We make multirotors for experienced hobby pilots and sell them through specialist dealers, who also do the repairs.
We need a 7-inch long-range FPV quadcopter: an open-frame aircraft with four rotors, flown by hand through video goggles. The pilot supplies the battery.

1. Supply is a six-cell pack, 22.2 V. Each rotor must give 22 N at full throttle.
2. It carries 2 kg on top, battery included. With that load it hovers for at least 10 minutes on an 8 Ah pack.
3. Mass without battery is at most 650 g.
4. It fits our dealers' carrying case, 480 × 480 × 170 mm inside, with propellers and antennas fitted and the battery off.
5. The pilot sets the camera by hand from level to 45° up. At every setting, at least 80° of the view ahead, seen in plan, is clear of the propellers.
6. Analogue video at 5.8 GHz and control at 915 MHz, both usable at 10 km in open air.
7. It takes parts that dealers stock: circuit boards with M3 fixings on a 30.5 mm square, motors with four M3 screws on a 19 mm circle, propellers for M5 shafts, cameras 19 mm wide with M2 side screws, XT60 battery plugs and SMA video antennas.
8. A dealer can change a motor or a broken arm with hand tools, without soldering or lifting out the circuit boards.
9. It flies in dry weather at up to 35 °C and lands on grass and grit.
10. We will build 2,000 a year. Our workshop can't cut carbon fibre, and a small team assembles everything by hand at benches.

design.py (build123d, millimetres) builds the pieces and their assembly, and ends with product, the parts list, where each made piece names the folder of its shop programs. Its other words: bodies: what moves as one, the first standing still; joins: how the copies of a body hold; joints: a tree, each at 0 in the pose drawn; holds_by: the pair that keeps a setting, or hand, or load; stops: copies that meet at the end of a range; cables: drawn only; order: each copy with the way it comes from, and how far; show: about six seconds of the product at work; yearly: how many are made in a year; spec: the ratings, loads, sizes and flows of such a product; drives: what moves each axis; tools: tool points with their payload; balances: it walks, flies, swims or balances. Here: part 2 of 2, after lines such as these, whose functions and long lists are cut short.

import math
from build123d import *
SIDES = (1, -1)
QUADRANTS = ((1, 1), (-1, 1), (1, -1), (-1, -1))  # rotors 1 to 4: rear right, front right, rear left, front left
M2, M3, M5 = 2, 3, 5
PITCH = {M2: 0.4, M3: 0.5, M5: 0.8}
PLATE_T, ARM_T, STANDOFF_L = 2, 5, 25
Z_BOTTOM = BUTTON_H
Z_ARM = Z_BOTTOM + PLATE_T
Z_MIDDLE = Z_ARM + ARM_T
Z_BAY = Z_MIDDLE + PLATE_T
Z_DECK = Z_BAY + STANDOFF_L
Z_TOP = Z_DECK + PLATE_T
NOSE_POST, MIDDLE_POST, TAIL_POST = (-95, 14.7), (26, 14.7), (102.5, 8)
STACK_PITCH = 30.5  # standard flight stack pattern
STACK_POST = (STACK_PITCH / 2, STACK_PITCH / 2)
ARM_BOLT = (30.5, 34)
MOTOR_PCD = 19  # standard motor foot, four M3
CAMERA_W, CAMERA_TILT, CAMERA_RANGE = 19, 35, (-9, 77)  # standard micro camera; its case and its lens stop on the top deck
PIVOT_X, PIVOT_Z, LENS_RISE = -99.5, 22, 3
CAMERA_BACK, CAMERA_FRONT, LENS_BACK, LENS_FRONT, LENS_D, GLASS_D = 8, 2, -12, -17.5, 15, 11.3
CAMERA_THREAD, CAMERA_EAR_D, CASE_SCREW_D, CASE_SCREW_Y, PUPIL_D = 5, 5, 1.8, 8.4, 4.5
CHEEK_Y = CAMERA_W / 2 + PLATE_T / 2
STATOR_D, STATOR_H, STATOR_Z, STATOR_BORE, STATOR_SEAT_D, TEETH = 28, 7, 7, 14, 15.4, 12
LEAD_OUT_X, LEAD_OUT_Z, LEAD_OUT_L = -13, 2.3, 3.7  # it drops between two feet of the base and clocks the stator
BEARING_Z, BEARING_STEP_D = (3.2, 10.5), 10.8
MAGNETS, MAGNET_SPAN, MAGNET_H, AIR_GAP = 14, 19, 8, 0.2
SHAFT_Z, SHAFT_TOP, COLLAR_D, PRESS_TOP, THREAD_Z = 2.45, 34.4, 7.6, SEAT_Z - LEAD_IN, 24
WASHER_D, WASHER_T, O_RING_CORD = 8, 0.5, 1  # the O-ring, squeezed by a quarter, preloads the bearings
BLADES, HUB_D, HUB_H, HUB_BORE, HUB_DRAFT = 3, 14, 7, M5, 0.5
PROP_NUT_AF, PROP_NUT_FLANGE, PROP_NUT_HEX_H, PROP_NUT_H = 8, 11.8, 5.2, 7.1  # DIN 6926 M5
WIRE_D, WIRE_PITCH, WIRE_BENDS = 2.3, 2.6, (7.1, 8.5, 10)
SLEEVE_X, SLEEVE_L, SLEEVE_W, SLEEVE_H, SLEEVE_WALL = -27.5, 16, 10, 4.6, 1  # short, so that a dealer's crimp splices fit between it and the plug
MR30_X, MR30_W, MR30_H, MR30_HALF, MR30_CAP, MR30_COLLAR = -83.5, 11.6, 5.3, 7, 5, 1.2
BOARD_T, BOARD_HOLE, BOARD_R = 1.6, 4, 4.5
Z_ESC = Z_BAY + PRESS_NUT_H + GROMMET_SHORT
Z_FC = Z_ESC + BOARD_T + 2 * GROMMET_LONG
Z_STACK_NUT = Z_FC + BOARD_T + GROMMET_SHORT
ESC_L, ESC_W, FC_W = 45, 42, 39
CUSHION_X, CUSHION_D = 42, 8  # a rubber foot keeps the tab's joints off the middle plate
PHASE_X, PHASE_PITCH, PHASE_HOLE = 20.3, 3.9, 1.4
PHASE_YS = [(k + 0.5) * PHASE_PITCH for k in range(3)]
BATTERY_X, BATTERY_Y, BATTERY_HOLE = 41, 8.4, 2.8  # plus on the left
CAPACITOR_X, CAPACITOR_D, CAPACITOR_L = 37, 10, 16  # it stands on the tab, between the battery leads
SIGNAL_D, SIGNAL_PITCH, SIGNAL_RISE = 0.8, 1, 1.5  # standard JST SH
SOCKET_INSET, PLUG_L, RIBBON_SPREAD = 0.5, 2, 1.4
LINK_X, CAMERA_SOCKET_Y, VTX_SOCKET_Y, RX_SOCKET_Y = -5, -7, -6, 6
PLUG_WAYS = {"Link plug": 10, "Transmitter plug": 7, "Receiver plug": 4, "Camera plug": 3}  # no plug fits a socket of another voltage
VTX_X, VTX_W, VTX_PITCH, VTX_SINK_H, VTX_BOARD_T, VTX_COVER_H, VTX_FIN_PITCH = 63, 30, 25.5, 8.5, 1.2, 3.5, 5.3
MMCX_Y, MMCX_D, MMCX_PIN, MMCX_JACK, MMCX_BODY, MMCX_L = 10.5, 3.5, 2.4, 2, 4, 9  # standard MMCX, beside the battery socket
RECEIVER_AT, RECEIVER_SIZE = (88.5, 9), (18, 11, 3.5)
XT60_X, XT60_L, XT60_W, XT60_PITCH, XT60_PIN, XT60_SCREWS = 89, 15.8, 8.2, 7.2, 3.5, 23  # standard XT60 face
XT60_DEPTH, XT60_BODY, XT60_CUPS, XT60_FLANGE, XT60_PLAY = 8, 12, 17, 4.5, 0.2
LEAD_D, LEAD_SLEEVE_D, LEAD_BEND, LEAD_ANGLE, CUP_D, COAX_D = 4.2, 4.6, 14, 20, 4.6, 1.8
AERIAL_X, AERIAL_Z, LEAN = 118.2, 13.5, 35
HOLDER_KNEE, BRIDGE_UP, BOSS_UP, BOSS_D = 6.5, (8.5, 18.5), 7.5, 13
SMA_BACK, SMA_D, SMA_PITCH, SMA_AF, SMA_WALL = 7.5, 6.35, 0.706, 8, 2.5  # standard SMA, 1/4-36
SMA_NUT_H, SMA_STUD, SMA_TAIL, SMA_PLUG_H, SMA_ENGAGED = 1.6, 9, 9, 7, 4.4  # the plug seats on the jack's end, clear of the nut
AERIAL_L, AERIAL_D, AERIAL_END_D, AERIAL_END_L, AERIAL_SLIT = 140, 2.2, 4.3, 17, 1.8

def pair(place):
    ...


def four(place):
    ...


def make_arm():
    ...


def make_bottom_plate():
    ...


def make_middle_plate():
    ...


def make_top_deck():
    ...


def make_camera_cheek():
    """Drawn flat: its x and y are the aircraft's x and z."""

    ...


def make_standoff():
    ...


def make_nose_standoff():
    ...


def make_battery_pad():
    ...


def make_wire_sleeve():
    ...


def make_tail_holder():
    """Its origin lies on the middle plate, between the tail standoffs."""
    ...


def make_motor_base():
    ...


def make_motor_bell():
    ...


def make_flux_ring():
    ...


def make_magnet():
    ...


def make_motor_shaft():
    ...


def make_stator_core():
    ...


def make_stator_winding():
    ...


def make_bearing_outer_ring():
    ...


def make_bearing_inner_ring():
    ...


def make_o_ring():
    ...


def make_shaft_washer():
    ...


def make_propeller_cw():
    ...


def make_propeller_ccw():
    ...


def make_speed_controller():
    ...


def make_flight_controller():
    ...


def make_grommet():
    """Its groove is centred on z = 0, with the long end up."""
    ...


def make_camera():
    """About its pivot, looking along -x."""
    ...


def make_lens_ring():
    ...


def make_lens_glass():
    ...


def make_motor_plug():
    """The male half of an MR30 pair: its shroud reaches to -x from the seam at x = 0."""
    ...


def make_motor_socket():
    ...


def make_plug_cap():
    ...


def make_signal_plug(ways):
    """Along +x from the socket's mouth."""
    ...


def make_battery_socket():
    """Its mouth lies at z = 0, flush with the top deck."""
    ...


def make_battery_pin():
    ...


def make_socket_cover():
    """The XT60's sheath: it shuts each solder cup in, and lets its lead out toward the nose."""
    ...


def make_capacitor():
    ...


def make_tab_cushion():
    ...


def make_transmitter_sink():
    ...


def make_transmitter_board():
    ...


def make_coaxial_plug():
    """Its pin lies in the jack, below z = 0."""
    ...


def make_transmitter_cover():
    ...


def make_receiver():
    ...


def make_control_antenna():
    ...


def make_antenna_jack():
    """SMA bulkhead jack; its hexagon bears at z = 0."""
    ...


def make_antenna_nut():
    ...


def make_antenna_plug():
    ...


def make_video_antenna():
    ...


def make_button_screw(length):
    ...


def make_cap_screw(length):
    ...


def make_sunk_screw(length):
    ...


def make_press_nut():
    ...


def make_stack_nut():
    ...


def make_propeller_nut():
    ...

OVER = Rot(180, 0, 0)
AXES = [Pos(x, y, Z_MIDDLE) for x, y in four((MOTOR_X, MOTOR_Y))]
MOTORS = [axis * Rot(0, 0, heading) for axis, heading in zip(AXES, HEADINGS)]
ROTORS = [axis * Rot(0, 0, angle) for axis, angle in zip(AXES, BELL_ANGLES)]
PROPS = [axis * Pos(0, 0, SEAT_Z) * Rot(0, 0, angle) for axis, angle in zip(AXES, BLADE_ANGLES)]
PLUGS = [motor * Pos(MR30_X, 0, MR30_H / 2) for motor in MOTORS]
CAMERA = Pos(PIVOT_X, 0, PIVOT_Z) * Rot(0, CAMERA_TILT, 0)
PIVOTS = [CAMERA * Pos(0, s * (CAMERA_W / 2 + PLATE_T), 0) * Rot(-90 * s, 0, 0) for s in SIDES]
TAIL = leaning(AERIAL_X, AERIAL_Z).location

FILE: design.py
JACK = TAIL * Pos(SMA_BACK, 0, BRIDGE_UP[1] - SMA_WALL)
POSTS = [*pair(NOSE_POST), *four(MIDDLE_POST), *pair(TAIL_POST)]
Z_VTX_BOARD, Z_SIGNAL, Z_ESC_TOP, Z_CUPS = Z_BAY + VTX_SINK_H, Z_FC - SIGNAL_RISE, Z_ESC + BOARD_T, Z_TOP - XT60_CUPS + LEAD_D / 2
MMCX = Pos(VTX_X + VTX_W / 2 + MMCX_JACK, MMCX_Y, Z_VTX_BOARD + VTX_BOARD_T / 2) * Rot(0, 90, 0)
POLES = [rotor * Rot(0, 0, 360 * k / MAGNETS - MAGNET_SPAN / 2) for rotor in ROTORS for k in range(MAGNETS)]
ESC_MOUTH, FC_MOUTH = ESC_W / 2 - SOCKET_INSET, FC_W / 2 - SOCKET_INSET

if __name__ == "__main__":
    arm, cheek, standoff, nose_standoff, sleeve = make_arm(), make_camera_cheek(), make_standoff(), make_nose_standoff(), make_wire_sleeve()
    base, core, winding, bell, ring, magnet, shaft = make_motor_base(), make_stator_core(), make_stator_winding(), make_motor_bell(), make_flux_ring(), make_magnet(), make_motor_shaft()
    outer_ring, inner_ring, o_ring, washer = make_bearing_outer_ring(), make_bearing_inner_ring(), make_o_ring(), make_shaft_washer()
    clockwise, anticlockwise, prop_nut = make_propeller_cw(), make_propeller_ccw(), make_propeller_nut()
    plug, socket, cap, grommet, pin = make_motor_plug(), make_motor_socket(), make_plug_cap(), make_grommet(), make_battery_pin()
    signal_plug = {name: make_signal_plug(ways) for name, ways in PLUG_WAYS.items()}
    m3 = {length: make_button_screw(length) for length in (5, 8, 10, 16, 30)}
    m2, sunk, press_nut, stack_nut = make_cap_screw(6), make_sunk_screw(6), make_press_nut(), make_stack_nut()
    assembly = Compound(children=[
        Pos(0, 0, Z_BOTTOM) * make_bottom_plate(),  # Bottom plate-1
        *[motor * Pos(0, 0, -ARM_T / 2) * Rot(0 if sx == sy else 180, 0, 0) * arm for motor, (sx, sy) in zip(MOTORS, QUADRANTS)],  # Arm
        Pos(0, 0, Z_MIDDLE) * make_middle_plate(),  # Middle plate-1
        Pos(0, 0, Z_DECK) * make_top_deck(),  # Top deck-1
        Pos(0, 0, Z_TOP) * make_battery_pad(),  # Battery pad-1
        *[Pos(0, s * CHEEK_Y, 0) * Rot(90, 0, 0) * cheek for s in SIDES],  # Camera cheek
        *[Pos(*p, Z_ARM) * nose_standoff for p in POSTS[:2]],  # Nose standoff
        *[Pos(*p, Z_BAY) * standoff for p in POSTS[2:]],  # Standoff
        *[Pos(*p, Z_BAY) * press_nut for p in (*four(ARM_BOLT), *four(STACK_POST))],  # Press nut
        *[Pos(*p, Z_BOTTOM) * OVER * m3[10] for p in four(ARM_BOLT)],  # Arm screw
        *[Pos(*p, Z_BOTTOM) * OVER * m3[16] for p in four(MIDDLE_POST)],  # Root screw
        *[Pos(*p, Z_BOTTOM) * OVER * m3[30] for p in four(STACK_POST)],  # Stack screw
        *[Pos(*p, Z_TOP) * m3[8] for p in POSTS],  # Deck screw
        *[Pos(*p, z) * OVER * m3[8] for post, z in ((NOSE_POST, Z_BOTTOM), (TAIL_POST, Z_MIDDLE)) for p in pair(post)],  # Deck screw
        *[motor * base for motor in MOTORS],  # Motor base
        *[motor * core for motor in MOTORS],  # Stator core
        *[motor * winding for motor in MOTORS],  # Stator winding
        *[motor * Pos(0, 0, z) * outer_ring for motor in MOTORS for z in BEARING_Z],  # Bearing outer ring
        *[motor * Pos(0, 0, z) * inner_ring for motor in MOTORS for z in BEARING_Z],  # Bearing inner ring
        *[motor * Rot(0, 0, 45 + 90 * k) * Pos(MOTOR_PCD / 2, 0, -ARM_T) * OVER * m3[8] for motor in MOTORS for k in range(4)],  # Motor screw
        *[rotor * bell for rotor in ROTORS],  # Motor bell
        *[rotor * ring for rotor in ROTORS],  # Flux ring
        *[pole * magnet for pole in POLES[0::2]],  # Magnet N
        *[pole * magnet for pole in POLES[1::2]],  # Magnet S
        *[rotor * shaft for rotor in ROTORS],  # Motor shaft
        *[rotor * Pos(0, 0, (SHAFT_Z + BEARING_Z[0]) / 2) * o_ring for rotor in ROTORS],  # Shaft O-ring
        *[rotor * Pos(0, 0, SHAFT_Z) * washer for rotor in ROTORS],  # Shaft washer
        *[rotor * Pos(0, 0, SHAFT_Z - WASHER_T) * OVER * m3[5] for rotor in ROTORS],  # Shaft screw
        *[PROPS[k] * clockwise for k in (1, 2)],  # Propeller CW
        *[PROPS[k] * anticlockwise for k in (0, 3)],  # Propeller CCW
        *[prop * Pos(0, 0, HUB_H) * prop_nut for prop in PROPS],  # Propeller nut
        *[motor * Pos(SLEEVE_X, 0, SLEEVE_H / 2) * sleeve for motor in MOTORS],  # Wire sleeve
        *[place * Rot(0, 0, 180) * Pos(MR30_HALF - MR30_COLLAR, 0, 0) * plug for place in PLUGS],  # Motor plug
        *[place * Rot(0, 0, 180) * Pos(MR30_HALF - MR30_COLLAR, 0, 0) * socket for place in PLUGS],  # Motor socket
        *[place * Rot(0, 0, turn) * Pos(MR30_HALF, 0, 0) * cap for place in PLUGS for turn in (0, 180)],  # Plug cap
        Pos(0, 0, Z_ESC) * make_speed_controller(),  # Speed controller-1
        Pos(0, 0, Z_FC) * make_flight_controller(),  # Flight controller-1
        *[Pos(*p, z + BOARD_T / 2) * Rot(turn, 0, 0) * grommet for z, turn in ((Z_ESC, 0), (Z_FC, 180)) for p in four(STACK_POST)],  # Grommet
        *[Pos(*p, Z_STACK_NUT) * stack_nut for p in four(STACK_POST)],  # Stack nut
        *[Pos(LINK_X, y, z) * Rot(0, 0, 90) * signal_plug["Link plug"] for y, z in ((ESC_MOUTH, Z_ESC_TOP + SIGNAL_RISE), (FC_MOUTH, Z_SIGNAL))],  # Link plug
        Pos(FC_MOUTH, VTX_SOCKET_Y, Z_SIGNAL) * signal_plug["Transmitter plug"],  # Transmitter plug-1
        Pos(FC_MOUTH, RX_SOCKET_Y, Z_SIGNAL) * signal_plug["Receiver plug"],  # Receiver plug-1
        Pos(-FC_MOUTH, CAMERA_SOCKET_Y, Z_SIGNAL) * Rot(0, 0, 180) * signal_plug["Camera plug"],  # Camera plug-1
        Pos(CAPACITOR_X, 0, Z_ESC_TOP) * make_capacitor(),  # Capacitor-1
        Pos(CUSHION_X, 0, Z_ESC) * make_tab_cushion(),  # Tab cushion-1
        Pos(VTX_X, 0, Z_BAY) * make_transmitter_sink(),  # Transmitter sink-1
        Pos(VTX_X, 0, Z_VTX_BOARD) * make_transmitter_board(),  # Transmitter board-1
        Pos(VTX_X, 0, Z_VTX_BOARD + VTX_BOARD_T) * make_transmitter_cover(),  # Transmitter cover-1
        *[Pos(VTX_X + x, y, Z_MIDDLE) * OVER * m2 for x, y in four((VTX_PITCH / 2, VTX_PITCH / 2))],  # Transmitter screw
        MMCX * make_coaxial_plug(),  # Coaxial plug-1
        Pos(*RECEIVER_AT, Z_BAY) * make_receiver(),  # Receiver-1
        Pos(XT60_X, 0, Z_TOP) * make_battery_socket(),  # Battery socket-1
        *[Pos(*p, Z_TOP) * pin for p in pair((XT60_X, XT60_PITCH / 2))],  # Battery pin
        Pos(XT60_X, 0, Z_TOP) * make_socket_cover(),  # Socket cover-1
        *[Pos(*p, Z_TOP) * sunk for p in pair((XT60_X, XT60_SCREWS / 2))],  # Socket screw
        CAMERA * make_camera(),  # Camera-1
        CAMERA * Pos(LENS_BACK, 0, LENS_RISE) * Rot(0, -90, 0) * make_lens_ring(),  # Lens ring-1
        CAMERA * Pos(LENS_FRONT, 0, LENS_RISE) * Rot(0, -90, 0) * make_lens_glass(),  # Lens glass-1
        *[place * m2 for place in PIVOTS],  # Camera screw
        Pos(TAIL_POST[0], 0, Z_BAY) * make_tail_holder(),  # Tail holder-1
        TAIL * Rot(90, 0, 0) * make_control_antenna(),  # Control antenna-1
        JACK * make_antenna_jack(),  # Antenna jack-1
        JACK * Pos(0, 0, SMA_WALL) * make_antenna_nut(),  # Antenna nut-1
        JACK * Pos(0, 0, SMA_STUD - SMA_ENGAGED) * make_antenna_plug(),  # Antenna plug-1
        JACK * Pos(0, 0, SMA_STUD - SMA_ENGAGED + SMA_PLUG_H) * make_video_antenna(),  # Video antenna-1
    ])


# ---------------------------------------------------------------- product


def copies(name, *numbers):
    return [f"{name}-{n}" for n in numbers]


def every(name, count, start=0):
    return copies(name, *range(start + 1, start + count + 1))


def thread(male, d, start, end, pitch=None):
    return {"male": male, "d": d, "pitch": pitch or PITCH[d], "from": list(start), "to": list(end)}


def put(names, way=None, travel=None, **more):
    return {"put": names, **({"from": list(way), "travel": travel} if way else {}), **more}


def way_of(place, direction):
    return list(Vector(*direction).transform(Plane(place).reverse_transform, is_direction=True))


def spot(place, x, y, z):
    return list((place * Pos(x, y, z)).position)


def cable(d, colour, *points):
    """Each point is a place on the frame and a heading, or a body, a place and a heading."""
    return {"d": d, "finish": f"{COLOURS[colour]} plastic", "through": [list(p) if isinstance(p[0], str) else ["frame", *p] for p in points]}


def bend(centre, radius, first, second, degrees):
    """A cable's points on an arc; first and second point from its centre to its start and to a quarter turn on."""
    turns = [(math.cos(math.radians(a)), math.sin(math.radians(a))) for a in range(0, degrees + 1, 30)]
    return [(list(Vector(centre) + (Vector(first) * c + Vector(second) * s) * radius), list(Vector(second) * c - Vector(first) * s)) for c, s in turns]


COLOURS = {"black": "#1c1c1c", "red": "#d0281e", "yellow": "#e8c850", "white": "#e8e8e8", "blue": "#2850b0", "green": "#28884a"}
ABOVE, BELOW, AFT, AHEAD = (0, 0, 1), (0, 0, -1), (1, 0, 0), (-1, 0, 0)
ROTOR_NAMES = ("rear right rotor", "front right rotor", "rear left rotor", "front left rotor")
PROP_NAMES = ("Propeller CCW-1", "Propeller CW-1", "Propeller CW-2", "Propeller CCW-2")
SPINS = (1, -1, -1, 1)  # seen from above, 1 is anticlockwise
NUMBERS = (1, 2, 3, 4)
MAST = way_of(TAIL, ABOVE)
LINK_BEND = (Z_SIGNAL - Z_ESC_TOP - SIGNAL_RISE) / 2


def magnets(n):
    return [name for pole in "NS" for name in every(f"Magnet {pole}", MAGNETS // 2, MAGNETS // 2 * (n - 1))]


def rotor_copies(n):
    single = [f"{name}-{n}" for name in ("Motor bell", "Flux ring", "Motor shaft", "Shaft O-ring", "Shaft washer", "Shaft screw", "Propeller nut")]
    return [*single, PROP_NAMES[n - 1], *magnets(n), *copies("Bearing inner ring", 2 * n - 1, 2 * n)]


def drive_joins(n):
    return [
        [f"Stator core-{n}", f"Motor base-{n}", "glue"],
        [f"Flux ring-{n}", f"Motor bell-{n}", "glue"],
        [f"Motor shaft-{n}", f"Motor bell-{n}", "press"],
        *[[name, f"Flux ring-{n}", "glue"] for name in magnets(n)],
        *[[name, f"Motor base-{n}", "press"] for name in copies("Bearing outer ring", 2 * n - 1, 2 * n)],
        [f"Wire sleeve-{n}", f"Arm-{n}", "glue"],  # double-sided tape: it peels off with the motor's lead
        [f"Motor plug-{n}", f"Arm-{n}", "glue"],  # double-sided tape
    ]


def drive_steps(n):
    bearing = lambda k: [f"Bearing outer ring-{k}", f"Bearing inner ring-{k}"]
    return [
        # Once its glue has cured, the bell is spun on its journal and balanced to G6.3 with a dab of putty under the crown
        {"group": f"bell {n}", "steps": [put([f"Motor bell-{n}"]), put([f"Flux ring-{n}"], BELOW, 15), put(magnets(n), BELOW, 15), put([f"Motor shaft-{n}"], BELOW, 35)]},
        {"group": f"motor {n}", "steps": [
            put([f"Motor base-{n}"]), put(bearing(2 * n - 1), BELOW, 12), put(bearing(2 * n), ABOVE, 10), put([f"Stator core-{n}", f"Stator winding-{n}"], ABOVE, 20), put([f"@bell {n}"], ABOVE, 20),
            put([f"Shaft O-ring-{n}"], BELOW, 8), put([f"Shaft washer-{n}"], BELOW, 8), put([f"Shaft screw-{n}"], BELOW, 10)]},
        put([f"@motor {n}"], ABOVE, 20),
        put(every("Motor screw", 4, 4 * (n - 1)), BELOW, 12),
        put([f"Wire sleeve-{n}"], ABOVE, 10),  # already threaded on the motor's lead, which is then soldered to its plug
        put([f"Motor plug-{n}", f"Motor socket-{n}", *copies("Plug cap", 2 * n - 1, 2 * n)], ABOVE, 10),
    ]


def motor_wires(n):
    """Three phases from the stator through the sleeve to the plug, and on round the standoff to their pads."""
    (sx, sy), motor, wires = QUADRANTS[n - 1], MOTORS[n - 1], []
    inward, mouth = way_of(motor, AHEAD), MR30_HALF + MR30_CAP - 1.5
    at = lambda x, y, z: [sx * x, sy * y, z]
    for k, pad_y, r in zip((1, 0, -1), reversed(PHASE_YS), WIRE_BENDS):  # the wire beside the standoff first
        across, pad_z = k * sx * sy * WIRE_PITCH, Z_ESC + BOARD_T + WIRE_D / 2
        on = lambda x, z: (spot(motor, x, across, z), inward)
        wires.append(cable(WIRE_D, "black", on(LEAD_OUT_X, LEAD_OUT_Z), on(SLEEVE_X + SLEEVE_L / 2, SLEEVE_H / 2), on(SLEEVE_X - SLEEVE_L / 2 + 2, SLEEVE_H / 2), on(MR30_X + mouth, MR30_H / 2)))
        wires.append(cable(
            WIRE_D, "black", on(MR30_X - mouth, MR30_H / 2), on(MR30_X - mouth - 2.5, MR30_H / 2), on(-109, 6),
            (at(32 - k * WIRE_PITCH, 29.5, 15.3), at(0, -1, 0.05)),
            *bend(at(33 - k * WIRE_PITCH - r, pad_y + r, pad_z), r, at(1, 0, 0), at(0, -1, 0), 90), (at(PHASE_X, pad_y, pad_z), at(-1, 0, 0))))
    return wires


def battery_lead(colour, side):
    """Up from its pad, in an arch over the transmitter that lets the stack float, and down to its cup; a shrink sleeve stiffens its foot."""
    arch = [([BATTERY_X, side * BATTERY_Y, Z_ESC_TOP], ABOVE), *bend((BATTERY_X + LEAD_BEND, side * BATTERY_Y, Z_ESC_TOP + 1.5), LEAD_BEND, AHEAD, ABOVE, 90)]
    inward = Vector(1, 0).rotate(Axis.Z, -side * LEAD_ANGLE)
    cup = Vector(XT60_X, side * XT60_PITCH / 2, Z_CUPS) - inward * CUP_D / 2
    down = [([VTX_X + VTX_W / 2, side * 7.3, 26.3], [1, -0.25 * side, -0.45]), (list(cup), list(inward - (0, 0, 0.25)))]
    return [cable(LEAD_D, colour, *arch, *down), cable(LEAD_SLEEVE_D, "black", *arch[:-1])]


def transmitter_wire(colour, lane):
    """The ribbon turns on edge to pass over the motor wires, between the capacitor and the plus lead."""
    flat = [([x, VTX_SOCKET_Y + lane, Z_SIGNAL], AFT) for x in (FC_MOUTH, FC_MOUTH + PLUG_L)]
    on_edge = [([x, y, Z_SIGNAL + RIBBON_SPREAD * (lane + 1)], [1, slant, 0]) for x, y, slant in ((35, -6.3, 0), (39.6, -5.5, 0.4))]
    return cable(SIGNAL_D, colour, *flat, *on_edge, ([VTX_X - VTX_W / 2 + 0.5, lane - 2, Z_VTX_BOARD + VTX_BOARD_T + SIGNAL_RISE], [1, 0.2, 0]))


def receiver_wire(colour, lane):
    """The ribbon turns on edge to pass outside the minus lead and the transmitter."""
    flat = [([x, RX_SOCKET_Y + lane, Z_SIGNAL], AFT) for x in (FC_MOUTH, FC_MOUTH + PLUG_L)]
    on_edge = [([x, y, z + RIBBON_SPREAD * lane], way) for x, y, z, way in ((39, 12.5, 21.5, [1, 0.55, -0.2]), (52, 16.5, 17.5, [1, 0, -0.15]), (77, 16.5, 16.8, AFT))]
    return cable(SIGNAL_D, colour, *flat, *on_edge, ([RECEIVER_AT[0], RECEIVER_AT[1] + 3.5 + lane, Z_BAY + RECEIVER_SIZE[2] + SIGNAL_D / 2], AFT))


def lanes(colours):
    return [(colour, (k - (len(colours) - 1) / 2) * SIGNAL_PITCH) for k, colour in enumerate(colours)]


CARBON = {"material": "phenolic laminate", "finish": "#262626 plastic"}
GLASS_FILLED = {"material": "PA6-GF30", "finish": "#38383a plastic"}
ANODISED = {"material": "aluminium 7075-T6", "finish": "black anodised"}
LOCKED = "with thread-lock patch"
CAMERA_UNIT, VTX_UNIT = "FPV micro camera 19 x 19, 1500 TVL, 2.1 mm lens, 5 V 0.8 W", "video transmitter 5.8 GHz 3 W output, 7 to 36 V, 15 W, MMCX, with heat sink"
MR30_UNIT, XT60_UNIT = "MR30 three-pole connector pair with caps", "XT60 male panel connector with M2 flange nuts and sheath, 60 A"
STATOR_UNIT, BEARING_UNIT, ANTENNA_UNIT = "wound stator 2807 of a brushless motor, 12 teeth, 1350 rpm/V, 46 A", "ball bearing MR126ZZ 6 x 12 x 4", "video antenna 5.8 GHz RHCP, SMA"

product = {
    "name": "7-inch long-range FPV quadcopter",
    "yearly": 2000,
    "pieces": {
        "Bottom plate": {"folder": "bottom_plate", **CARBON},
        "Arm": {"folder": "arm", **CARBON},
        "Middle plate": {"folder": "middle_plate", **CARBON},
        "Top deck": {"folder": "top_deck", **CARBON},
        "Camera cheek": {"folder": "camera_cheek", **CARBON},
        "Battery pad": {"folder": "battery_pad", "material": "rubber EPDM", "finish": "#303030 rubber"},
        "Standoff": {"folder": "standoff", **ANODISED},
        "Nose standoff": {"folder": "nose_standoff", **ANODISED},
        "Tail holder": {"folder": "tail_holder", "material": "PA12", "finish": "#303030 plastic"},
        "Wire sleeve": {"folder": "wire_sleeve", "material": "PC", "finish": "black plastic"},
        "Motor base": {"folder": "motor_base", **ANODISED},

        "Motor bell": {"folder": "motor_bell", **ANODISED},
        "Flux ring": {"folder": "flux_ring", "material": "mild steel S235", "finish": "blackened steel"},
        "Motor shaft": {"folder": "motor_shaft", "material": "alloy steel 42CrMo4", "finish": "nickel", "threads": [thread(True, M5, (0, 0, THREAD_Z), (0, 0, SHAFT_TOP))]},
        "Propeller CW": {"folder": "propeller_cw", **GLASS_FILLED},
        "Propeller CCW": {"folder": "propeller_ccw", **GLASS_FILLED},
        "Speed controller": {"folder": "speed_controller", "material": "FR4", "finish": "black plastic"},
        "Flight controller": {"folder": "flight_controller", "material": "FR4", "finish": "black plastic"},
        "Stator core": {"bought": STATOR_UNIT, "material": "electrical steel", "finish": "dark grey paint", "grams": 13.5},
        "Stator winding": {"bought": STATOR_UNIT, "material": "copper", "finish": "copper", "grams": 9},
        **{f"Magnet {pole[0].upper()}": {"bought": f"arc magnet N48SH 8 x 4.9 x 0.9, {pole} pole inward", "material": "neodymium", "finish": "nickel", "grams": 0.26} for pole in ("north", "south")},
        "Bearing outer ring": {"bought": BEARING_UNIT, "material": "bearing steel", "finish": "steel", "grams": 1.2},
        "Bearing inner ring": {"bought": BEARING_UNIT, "material": "bearing steel", "finish": "steel", "grams": 0.5},
        "Shaft O-ring": {"bought": "ORING 6x1", "material": "rubber NBR"},
        "Shaft washer": {"bought": "washer 3.2 x 8 x 0.5", "material": "brass", "finish": "brass", "grams": 0.2},
        "Shaft screw": {"bought": f"ISO7380 M3x5 {LOCKED}"},
        "Motor screw": {"bought": f"ISO7380 M3x8 {LOCKED}", "finish": "blackened steel"},
        "Propeller nut": {"bought": "flanged nylon-insert lock nut M5, DIN 6926", "material": "steel", "finish": "chrome", "grams": 2.4, "threads": [thread(False, M5, (0, 0, 0), (0, 0, PROP_NUT_HEX_H))]},
        "Press nut": {"bought": "CLINCH M3", "finish": "blackened steel"},
        "Arm screw": {"bought": f"ISO7380 M3x10 {LOCKED}", "finish": "blackened steel"},  # it ends inside its nut, under the motor's wires
        "Root screw": {"bought": f"ISO7380 M3x16 {LOCKED}", "finish": "blackened steel"},
        "Stack screw": {"bought": "ISO7380 M3x30", "finish": "blackened steel"},  # a drop of thread-lock holds it in its press nut
        "Deck screw": {"bought": f"ISO7380 M3x8 {LOCKED}", "finish": "blackened steel"},
        "Stack nut": {"bought": "ISO10511 M3", "finish": "blackened steel"},
        "Transmitter screw": {"bought": f"ISO4762 M2x6 {LOCKED}", "finish": "blackened steel"},
        "Camera screw": {"bought": "ISO4762 M2x6 with nylon patch"},  # it runs in the plastic case, and grips again after each setting
        "Socket screw": {"bought": f"ISO10642 M2x6 {LOCKED}", "finish": "blackened steel"},
        "Grommet": {"bought": "anti-vibration grommet M3 for a 4 mm board hole", "material": "silicone", "finish": "black rubber", "grams": 0.15},
        "Motor plug": {"bought": MR30_UNIT, "material": "PA6", "finish": "#e8b838 plastic", "grams": 1.4},
        "Motor socket": {"bought": MR30_UNIT, "material": "PA6", "finish": "#e8b838 plastic", "grams": 1.2},
        "Plug cap": {"bought": MR30_UNIT, "material": "PA6", "finish": "#585858 plastic", "grams": 0.2},
        **{name: {"bought": f"JST SH plug SHR-{ways:02d}V-S, {ways} ways", "material": "PA6", "finish": "white plastic", "grams": 0.02 * ways} for name, ways in PLUG_WAYS.items()},
        "Battery socket": {"bought": XT60_UNIT, "material": "PA6", "finish": "black plastic", "grams": 2, "threads": [thread(False, M2, (*p, -PLATE_T), (*p, -PLATE_T - XT60_FLANGE)) for p in pair((0, XT60_SCREWS / 2))]},
        "Battery pin": {"bought": XT60_UNIT, "material": "brass", "finish": "gold", "grams": 1.3},
        "Socket cover": {"bought": XT60_UNIT, "material": "PA6", "finish": "black plastic", "grams": 0.5},
        "Capacitor": {"bought": "polymer capacitor 680 uF 35 V, 10 x 16", "material": "aluminium", "finish": "black plastic", "grams": 2},
        "Tab cushion": {"bought": "FOOT 8x3.5", "finish": "black rubber"},
        "Transmitter sink": {"bought": VTX_UNIT, "material": "aluminium", "finish": "aluminium", "grams": 17, "threads": [thread(False, M2, (*p, 0), (*p, VTX_SINK_H - 2.5)) for p in four((VTX_PITCH / 2, VTX_PITCH / 2))]},
        "Transmitter board": {"bought": VTX_UNIT, "material": "FR4", "finish": "black plastic", "grams": 4},
        "Transmitter cover": {"bought": VTX_UNIT, "material": "aluminium", "finish": "black anodised", "grams": 4},
        "Receiver": {"bought": "ELRS receiver 915 MHz, 5 V, in shrink sleeve", "material": "FR4", "finish": "black plastic", "grams": 0.6},
        "Camera": {"bought": CAMERA_UNIT, "material": "ABS", "finish": "black plastic", "grams": 4.5, "threads": [thread(False, M2, (0, s * CAMERA_W / 2, 0), (0, s * (CAMERA_W / 2 - CAMERA_THREAD), 0)) for s in SIDES]},
        "Lens ring": {"bought": CAMERA_UNIT, "material": "aluminium", "finish": "aluminium", "grams": 2},
        "Lens glass": {"bought": CAMERA_UNIT, "material": "glass", "finish": "#8a3a86 paint", "grams": 0.5},
        "Control antenna": {"bought": "T antenna 915 MHz with U.FL lead", "material": "PVC", "finish": "black plastic", "grams": 3},
        "Antenna jack": {"bought": "SMA bulkhead jack on an MMCX lead", "material": "brass", "finish": "gold", "grams": 3, "threads": [thread(True, SMA_D, (0, 0, 0), (0, 0, SMA_STUD), SMA_PITCH)]},
        "Coaxial plug": {"bought": "MMCX straight crimp plug", "material": "brass", "finish": "gold", "grams": 0.4},
        "Antenna nut": {"bought": "SMA panel nut 1/4-36", "material": "brass", "finish": "gold", "grams": 0.3, "threads": [thread(False, SMA_D, (0, 0, 0), (0, 0, SMA_NUT_H), SMA_PITCH)]},
        "Antenna plug": {"bought": ANTENNA_UNIT, "material": "brass", "finish": "gold", "grams": 2.5, "threads": [thread(False, SMA_D, (0, 0, 0), (0, 0, SMA_ENGAGED), SMA_PITCH)]},
        "Video antenna": {"bought": ANTENNA_UNIT, "material": "PC", "finish": "#2c2c2e plastic", "grams": 9},
    },
    "bodies": {"frame": [], **{name: rotor_copies(n) for n, name in zip(NUMBERS, ROTOR_NAMES)}, "camera": ["Camera-1", "Lens ring-1", "Lens glass-1", *every("Camera screw", 2)]},
    "joins": [
        *[join for n in NUMBERS for join in drive_joins(n)],
        *[[name, "Middle plate-1", "press"] for name in every("Press nut", 8)],
        ["Battery pad-1", "Top deck-1", "glue"],  # self-adhesive
        ["Receiver-1", "Middle plate-1", "glue"],  # foam tape
        ["Lens glass-1", "Lens ring-1", "glue"],
        ["Lens ring-1", "Camera-1", "glue"],  # the camera comes with its lens screwed in, focused and locked
        ["Capacitor-1", "Speed controller-1", "solder"],
        ["Socket cover-1", "Battery socket-1", "snap"],
        ["Tab cushion-1", "Speed controller-1", "glue"],  # self-adhesive
        ["Control antenna-1", "Tail holder-1", "snap"],
    ],
    "stops": [{"joint": "camera tilt", "at": a - CAMERA_TILT, "between": [name, "Top deck-1"]} for a, name in zip(CAMERA_RANGE, ("Camera-1", "Lens ring-1"))],
    "joints": [
        *[{"name": name, "type": "hinge", "on": "frame", "moves": name, "at": spot(axis, 0, 0, STATOR_Z), "axis": [0, 0, spin]} for name, axis, spin in zip(ROTOR_NAMES, AXES, SPINS)],
        {"name": "camera tilt", "type": "hinge", "on": "frame", "moves": "camera", "at": [PIVOT_X, 0, PIVOT_Z], "axis": [0, 1, 0], "range": [a - CAMERA_TILT for a in CAMERA_RANGE], "holds_by": ["Camera-1", "Camera cheek-1"]},
    ],
    # 1350 rpm/V is 7.07 mN m an ampere: 0.32 N m at 45.8 A, and 30,000 rpm at 22.2 V
    "drives": [{"joint": name, "by": [f"Stator core-{n}", f"Flux ring-{n}"], "rated": 0.18, "peak": 0.32, "speed": 180000} for n, name in zip(NUMBERS, ROTOR_NAMES)],
    "tools": [{"on": "Top deck-1", "at": [0, 0, Z_TOP], "payload_kg": 2}],
    "balances": True,
    # Supply rails
    #   VBAT, 22.2 V (25.2 V full), up to 60 A steady, 183 A in bursts: battery socket, two 12 AWG leads, speed controller, with the capacitor between its pads and a 33 V surge clamp beside them
    #   The pilot brings the battery and its straps. The bridges limit the current of the motors' rail, but not a short ahead of them: its fuse has still to be worked out
    #   10 V, 0.3 A and 3.3 V, 0.1 A: speed controller's regulators, for its gate drivers and processors
    #   VBAT, 2 A: a 2 A fuse on the speed controller, two 1 A contacts a pole in the ten-way link, flight controller; video transmitter (15 W, 1.5 A from a flat three-cell pack, on two contacts) and the two converters
    #   5 V, 2 A: flight controller; camera, and through a diode, as from USB, the receiver, the positioning socket (same plug, same pin-out) and 3.3 V for processor, sensors and overlay chip
    #   9 V, 2 A: flight controller; the digital video socket, for a unit of up to 1 A in place of the transmitter
    # Loads and inputs
    #   Motors 1 to 4, 46 A peak: a 60 A bridge each on the speed controller, three 18 AWG wires through an MR30 pair
    #   A contact of an MR30 (15 A steady, 30 A for a minute) lies in its rotor's wash; it carries 11 A rms in a fully loaded hover and 37 A rms in the 2 s of full throttle
    #   Each bridge's processor reads the shunts and its own temperature: it allows full throttle for 2 s, then folds back to 60 A in all until the rms current since the burst began is down to that, and further from 110 C
    #   Throttle, current and telemetry: ten-way link. Camera, receiver, transmitter: harnesses of three, four and seven ways
    #   Gyro and barometer sit on the flight controller. Disarming or loss of the radio link stops all four bridges. The transmitter starts on low power, and returns to it whenever they stop
    "cables": [
        *[wire for n in NUMBERS for wire in motor_wires(n)],
        *battery_lead("red", -1),
        *battery_lead("black", 1),
        *[cable(SIGNAL_D, colour, ([LINK_X + x, ESC_MOUTH, Z_ESC_TOP + SIGNAL_RISE], [0, 1, 0]), *bend((LINK_X + x, ESC_MOUTH + PLUG_L + 1, Z_SIGNAL - LINK_BEND), LINK_BEND, BELOW, (0, 1, 0), 180), ([LINK_X + x, FC_MOUTH, Z_SIGNAL], [0, -1, 0])) for colour, x in lanes(("red", "red", "black", "black", "blue", "green", "yellow", "white", "white", "white"))],
        *[cable(SIGNAL_D, colour, ("camera", spot(CAMERA, CAMERA_BACK, y + 6, LENS_RISE + 4), way_of(CAMERA, AFT)), ([y - 83, 0.2 * y - 0.5, 20], [0.2, -1, -0.1]), ([-76, y + CAMERA_SOCKET_Y, 19], [1, 0, -0.2]), ([-55, y + CAMERA_SOCKET_Y, 16.7], AFT), ([-36, y + CAMERA_SOCKET_Y, 19.5], [1, 0, 0.25]), *[([-x, y + CAMERA_SOCKET_Y, Z_SIGNAL], AFT) for x in (FC_MOUTH + PLUG_L, FC_MOUTH)]) for colour, y in lanes(("yellow", "red", "black"))],
        *[transmitter_wire(*lane) for lane in lanes(("red", "red", "black", "black", "black", "yellow", "white"))],
        *[receiver_wire(*lane) for lane in lanes(("red", "black", "white", "yellow"))],
        cable(COAX_D, "black", (spot(JACK, 0, 0, -SMA_TAIL), way_of(JACK, BELOW)), ([AERIAL_X, -0.5, 9.6], AHEAD), ([105, -1, 14], [-1, 0, 0.4]), ([97, 5.5, 18], [-0.6, 0.75, 0.25]), (spot(MMCX, 0, 0, MMCX_L), AHEAD)),
        cable(1.1, "black", ([AERIAL_X - AERIAL_END_D / 2, 1.5, AERIAL_Z], AHEAD), ([TAIL_POST[0], 2.5, 14.7], AHEAD), ([RECEIVER_AT[0] + 5, RECEIVER_AT[1] - 3, Z_BAY + RECEIVER_SIZE[2] + 0.55], [-0.7, 0.7, 0])),
    ],
    "order": [
        put(["Bottom plate-1"]),
        *[put([name], ABOVE, 10) for name in every("Arm", 4)],
        {"group": "middle", "steps": [put(["Middle plate-1"]), put(every("Press nut", 8), ABOVE, 5)]},
        put(["@middle"], ABOVE, 10),
        put(every("Arm screw", 4), BELOW, 15),
        put(every("Stack screw", 4), BELOW, 35),
        put(every("Standoff", 6), ABOVE, 25),
        put([*every("Root screw", 4), *copies("Deck screw", 11, 12)], BELOW, 20),
        *[step for n in NUMBERS for step in drive_steps(n)],
        put(["Receiver-1"], ABOVE, 30),
        put(["Transmitter sink-1", "Transmitter board-1", "Transmitter cover-1"], ABOVE, 30),
        put(every("Transmitter screw", 4), BELOW, 10),
        put(["Coaxial plug-1"], AFT, 4),
        # The battery leads and the motor sockets' wires are soldered on the bench, before the grommets go in; the battery socket comes down with the board, on its leads
        {"group": "power board", "steps": [put(["Speed controller-1"]), put(["Capacitor-1"], ABOVE, 5), put(["Tab cushion-1"], BELOW, 5), put(every("Grommet", 4), ABOVE, 8)]},
        put(["@power board"], ABOVE, 30),
        put(["Battery socket-1", *every("Battery pin", 2), "Socket cover-1"], ABOVE, 30),
        {"group": "control board", "steps": [put(["Flight controller-1"]), put(every("Grommet", 4, 4), BELOW, 8)]},
        put(["@control board"], ABOVE, 25),
        put(every("Stack nut", 4), ABOVE, 10),
        put(every("Link plug", 2), (0, 1, 0), 4),
        put(["Transmitter plug-1", "Receiver plug-1"], AFT, 2),
        put(["Camera plug-1"], AHEAD, 2),
        {"group": "nose", "steps": [put(["Camera-1", "Lens ring-1", "Lens glass-1"]), *[put([f"Camera {name}-{n}"], (0, s, 0), 10) for n, s in zip((1, 2), SIDES) for name in ("cheek", "screw")]]},
        put(["@nose"], ABOVE, 10),
        put(every("Nose standoff", 2), ABOVE, 40),
        put(copies("Deck screw", 9, 10), BELOW, 12),
        {"group": "tail", "steps": [put(["Tail holder-1"]), put(["Antenna jack-1"], way_of(TAIL, BELOW), 30), put(["Antenna nut-1"], MAST, 12), put(["Control antenna-1"], way_of(TAIL, BELOW), 15)]},
        put(["@tail"], ABOVE, 30),
        {"group": "deck", "steps": [put(["Top deck-1"]), put(["Battery pad-1"], ABOVE, 5)]},
        put(["@deck"], ABOVE, 25),  # no wire holds the deck: it lifts off again once its screws and the socket's are out
        put(every("Socket screw", 2), ABOVE, 10),
        put(every("Deck screw", 8), ABOVE, 12),
        put(["Antenna plug-1", "Video antenna-1"], MAST, 12),
        put(list(PROP_NAMES), ABOVE, 20),
        put(every("Propeller nut", 4), ABOVE, 10),
    ],
    "show": [
        {"move": {"camera tilt": -CAMERA_TILT}, "seconds": 0.8},
        {"move": {"camera tilt": 10}, "seconds": 0.8},
        {"move": {name: 360 for name in ROTOR_NAMES}, "seconds": 1.4},
        {"move": {name: 2520 for name in ROTOR_NAMES}, "seconds": 3, "steady": True},
    ],
    "spec": {
        "grams": 560,
        "volts": 22.2,
        "mates": [["Middle plate-1", f"holes {STACK_PITCH}"], ["Arm-1", f"PCD {MOTOR_PCD}"], ["Motor shaft-1", "M5"]],
        "loads": [{"on": f"Motor base-{n}", "newtons": 22, "way": list(ABOVE)} for n in NUMBERS],  # full thrust of one rotor
    },
}
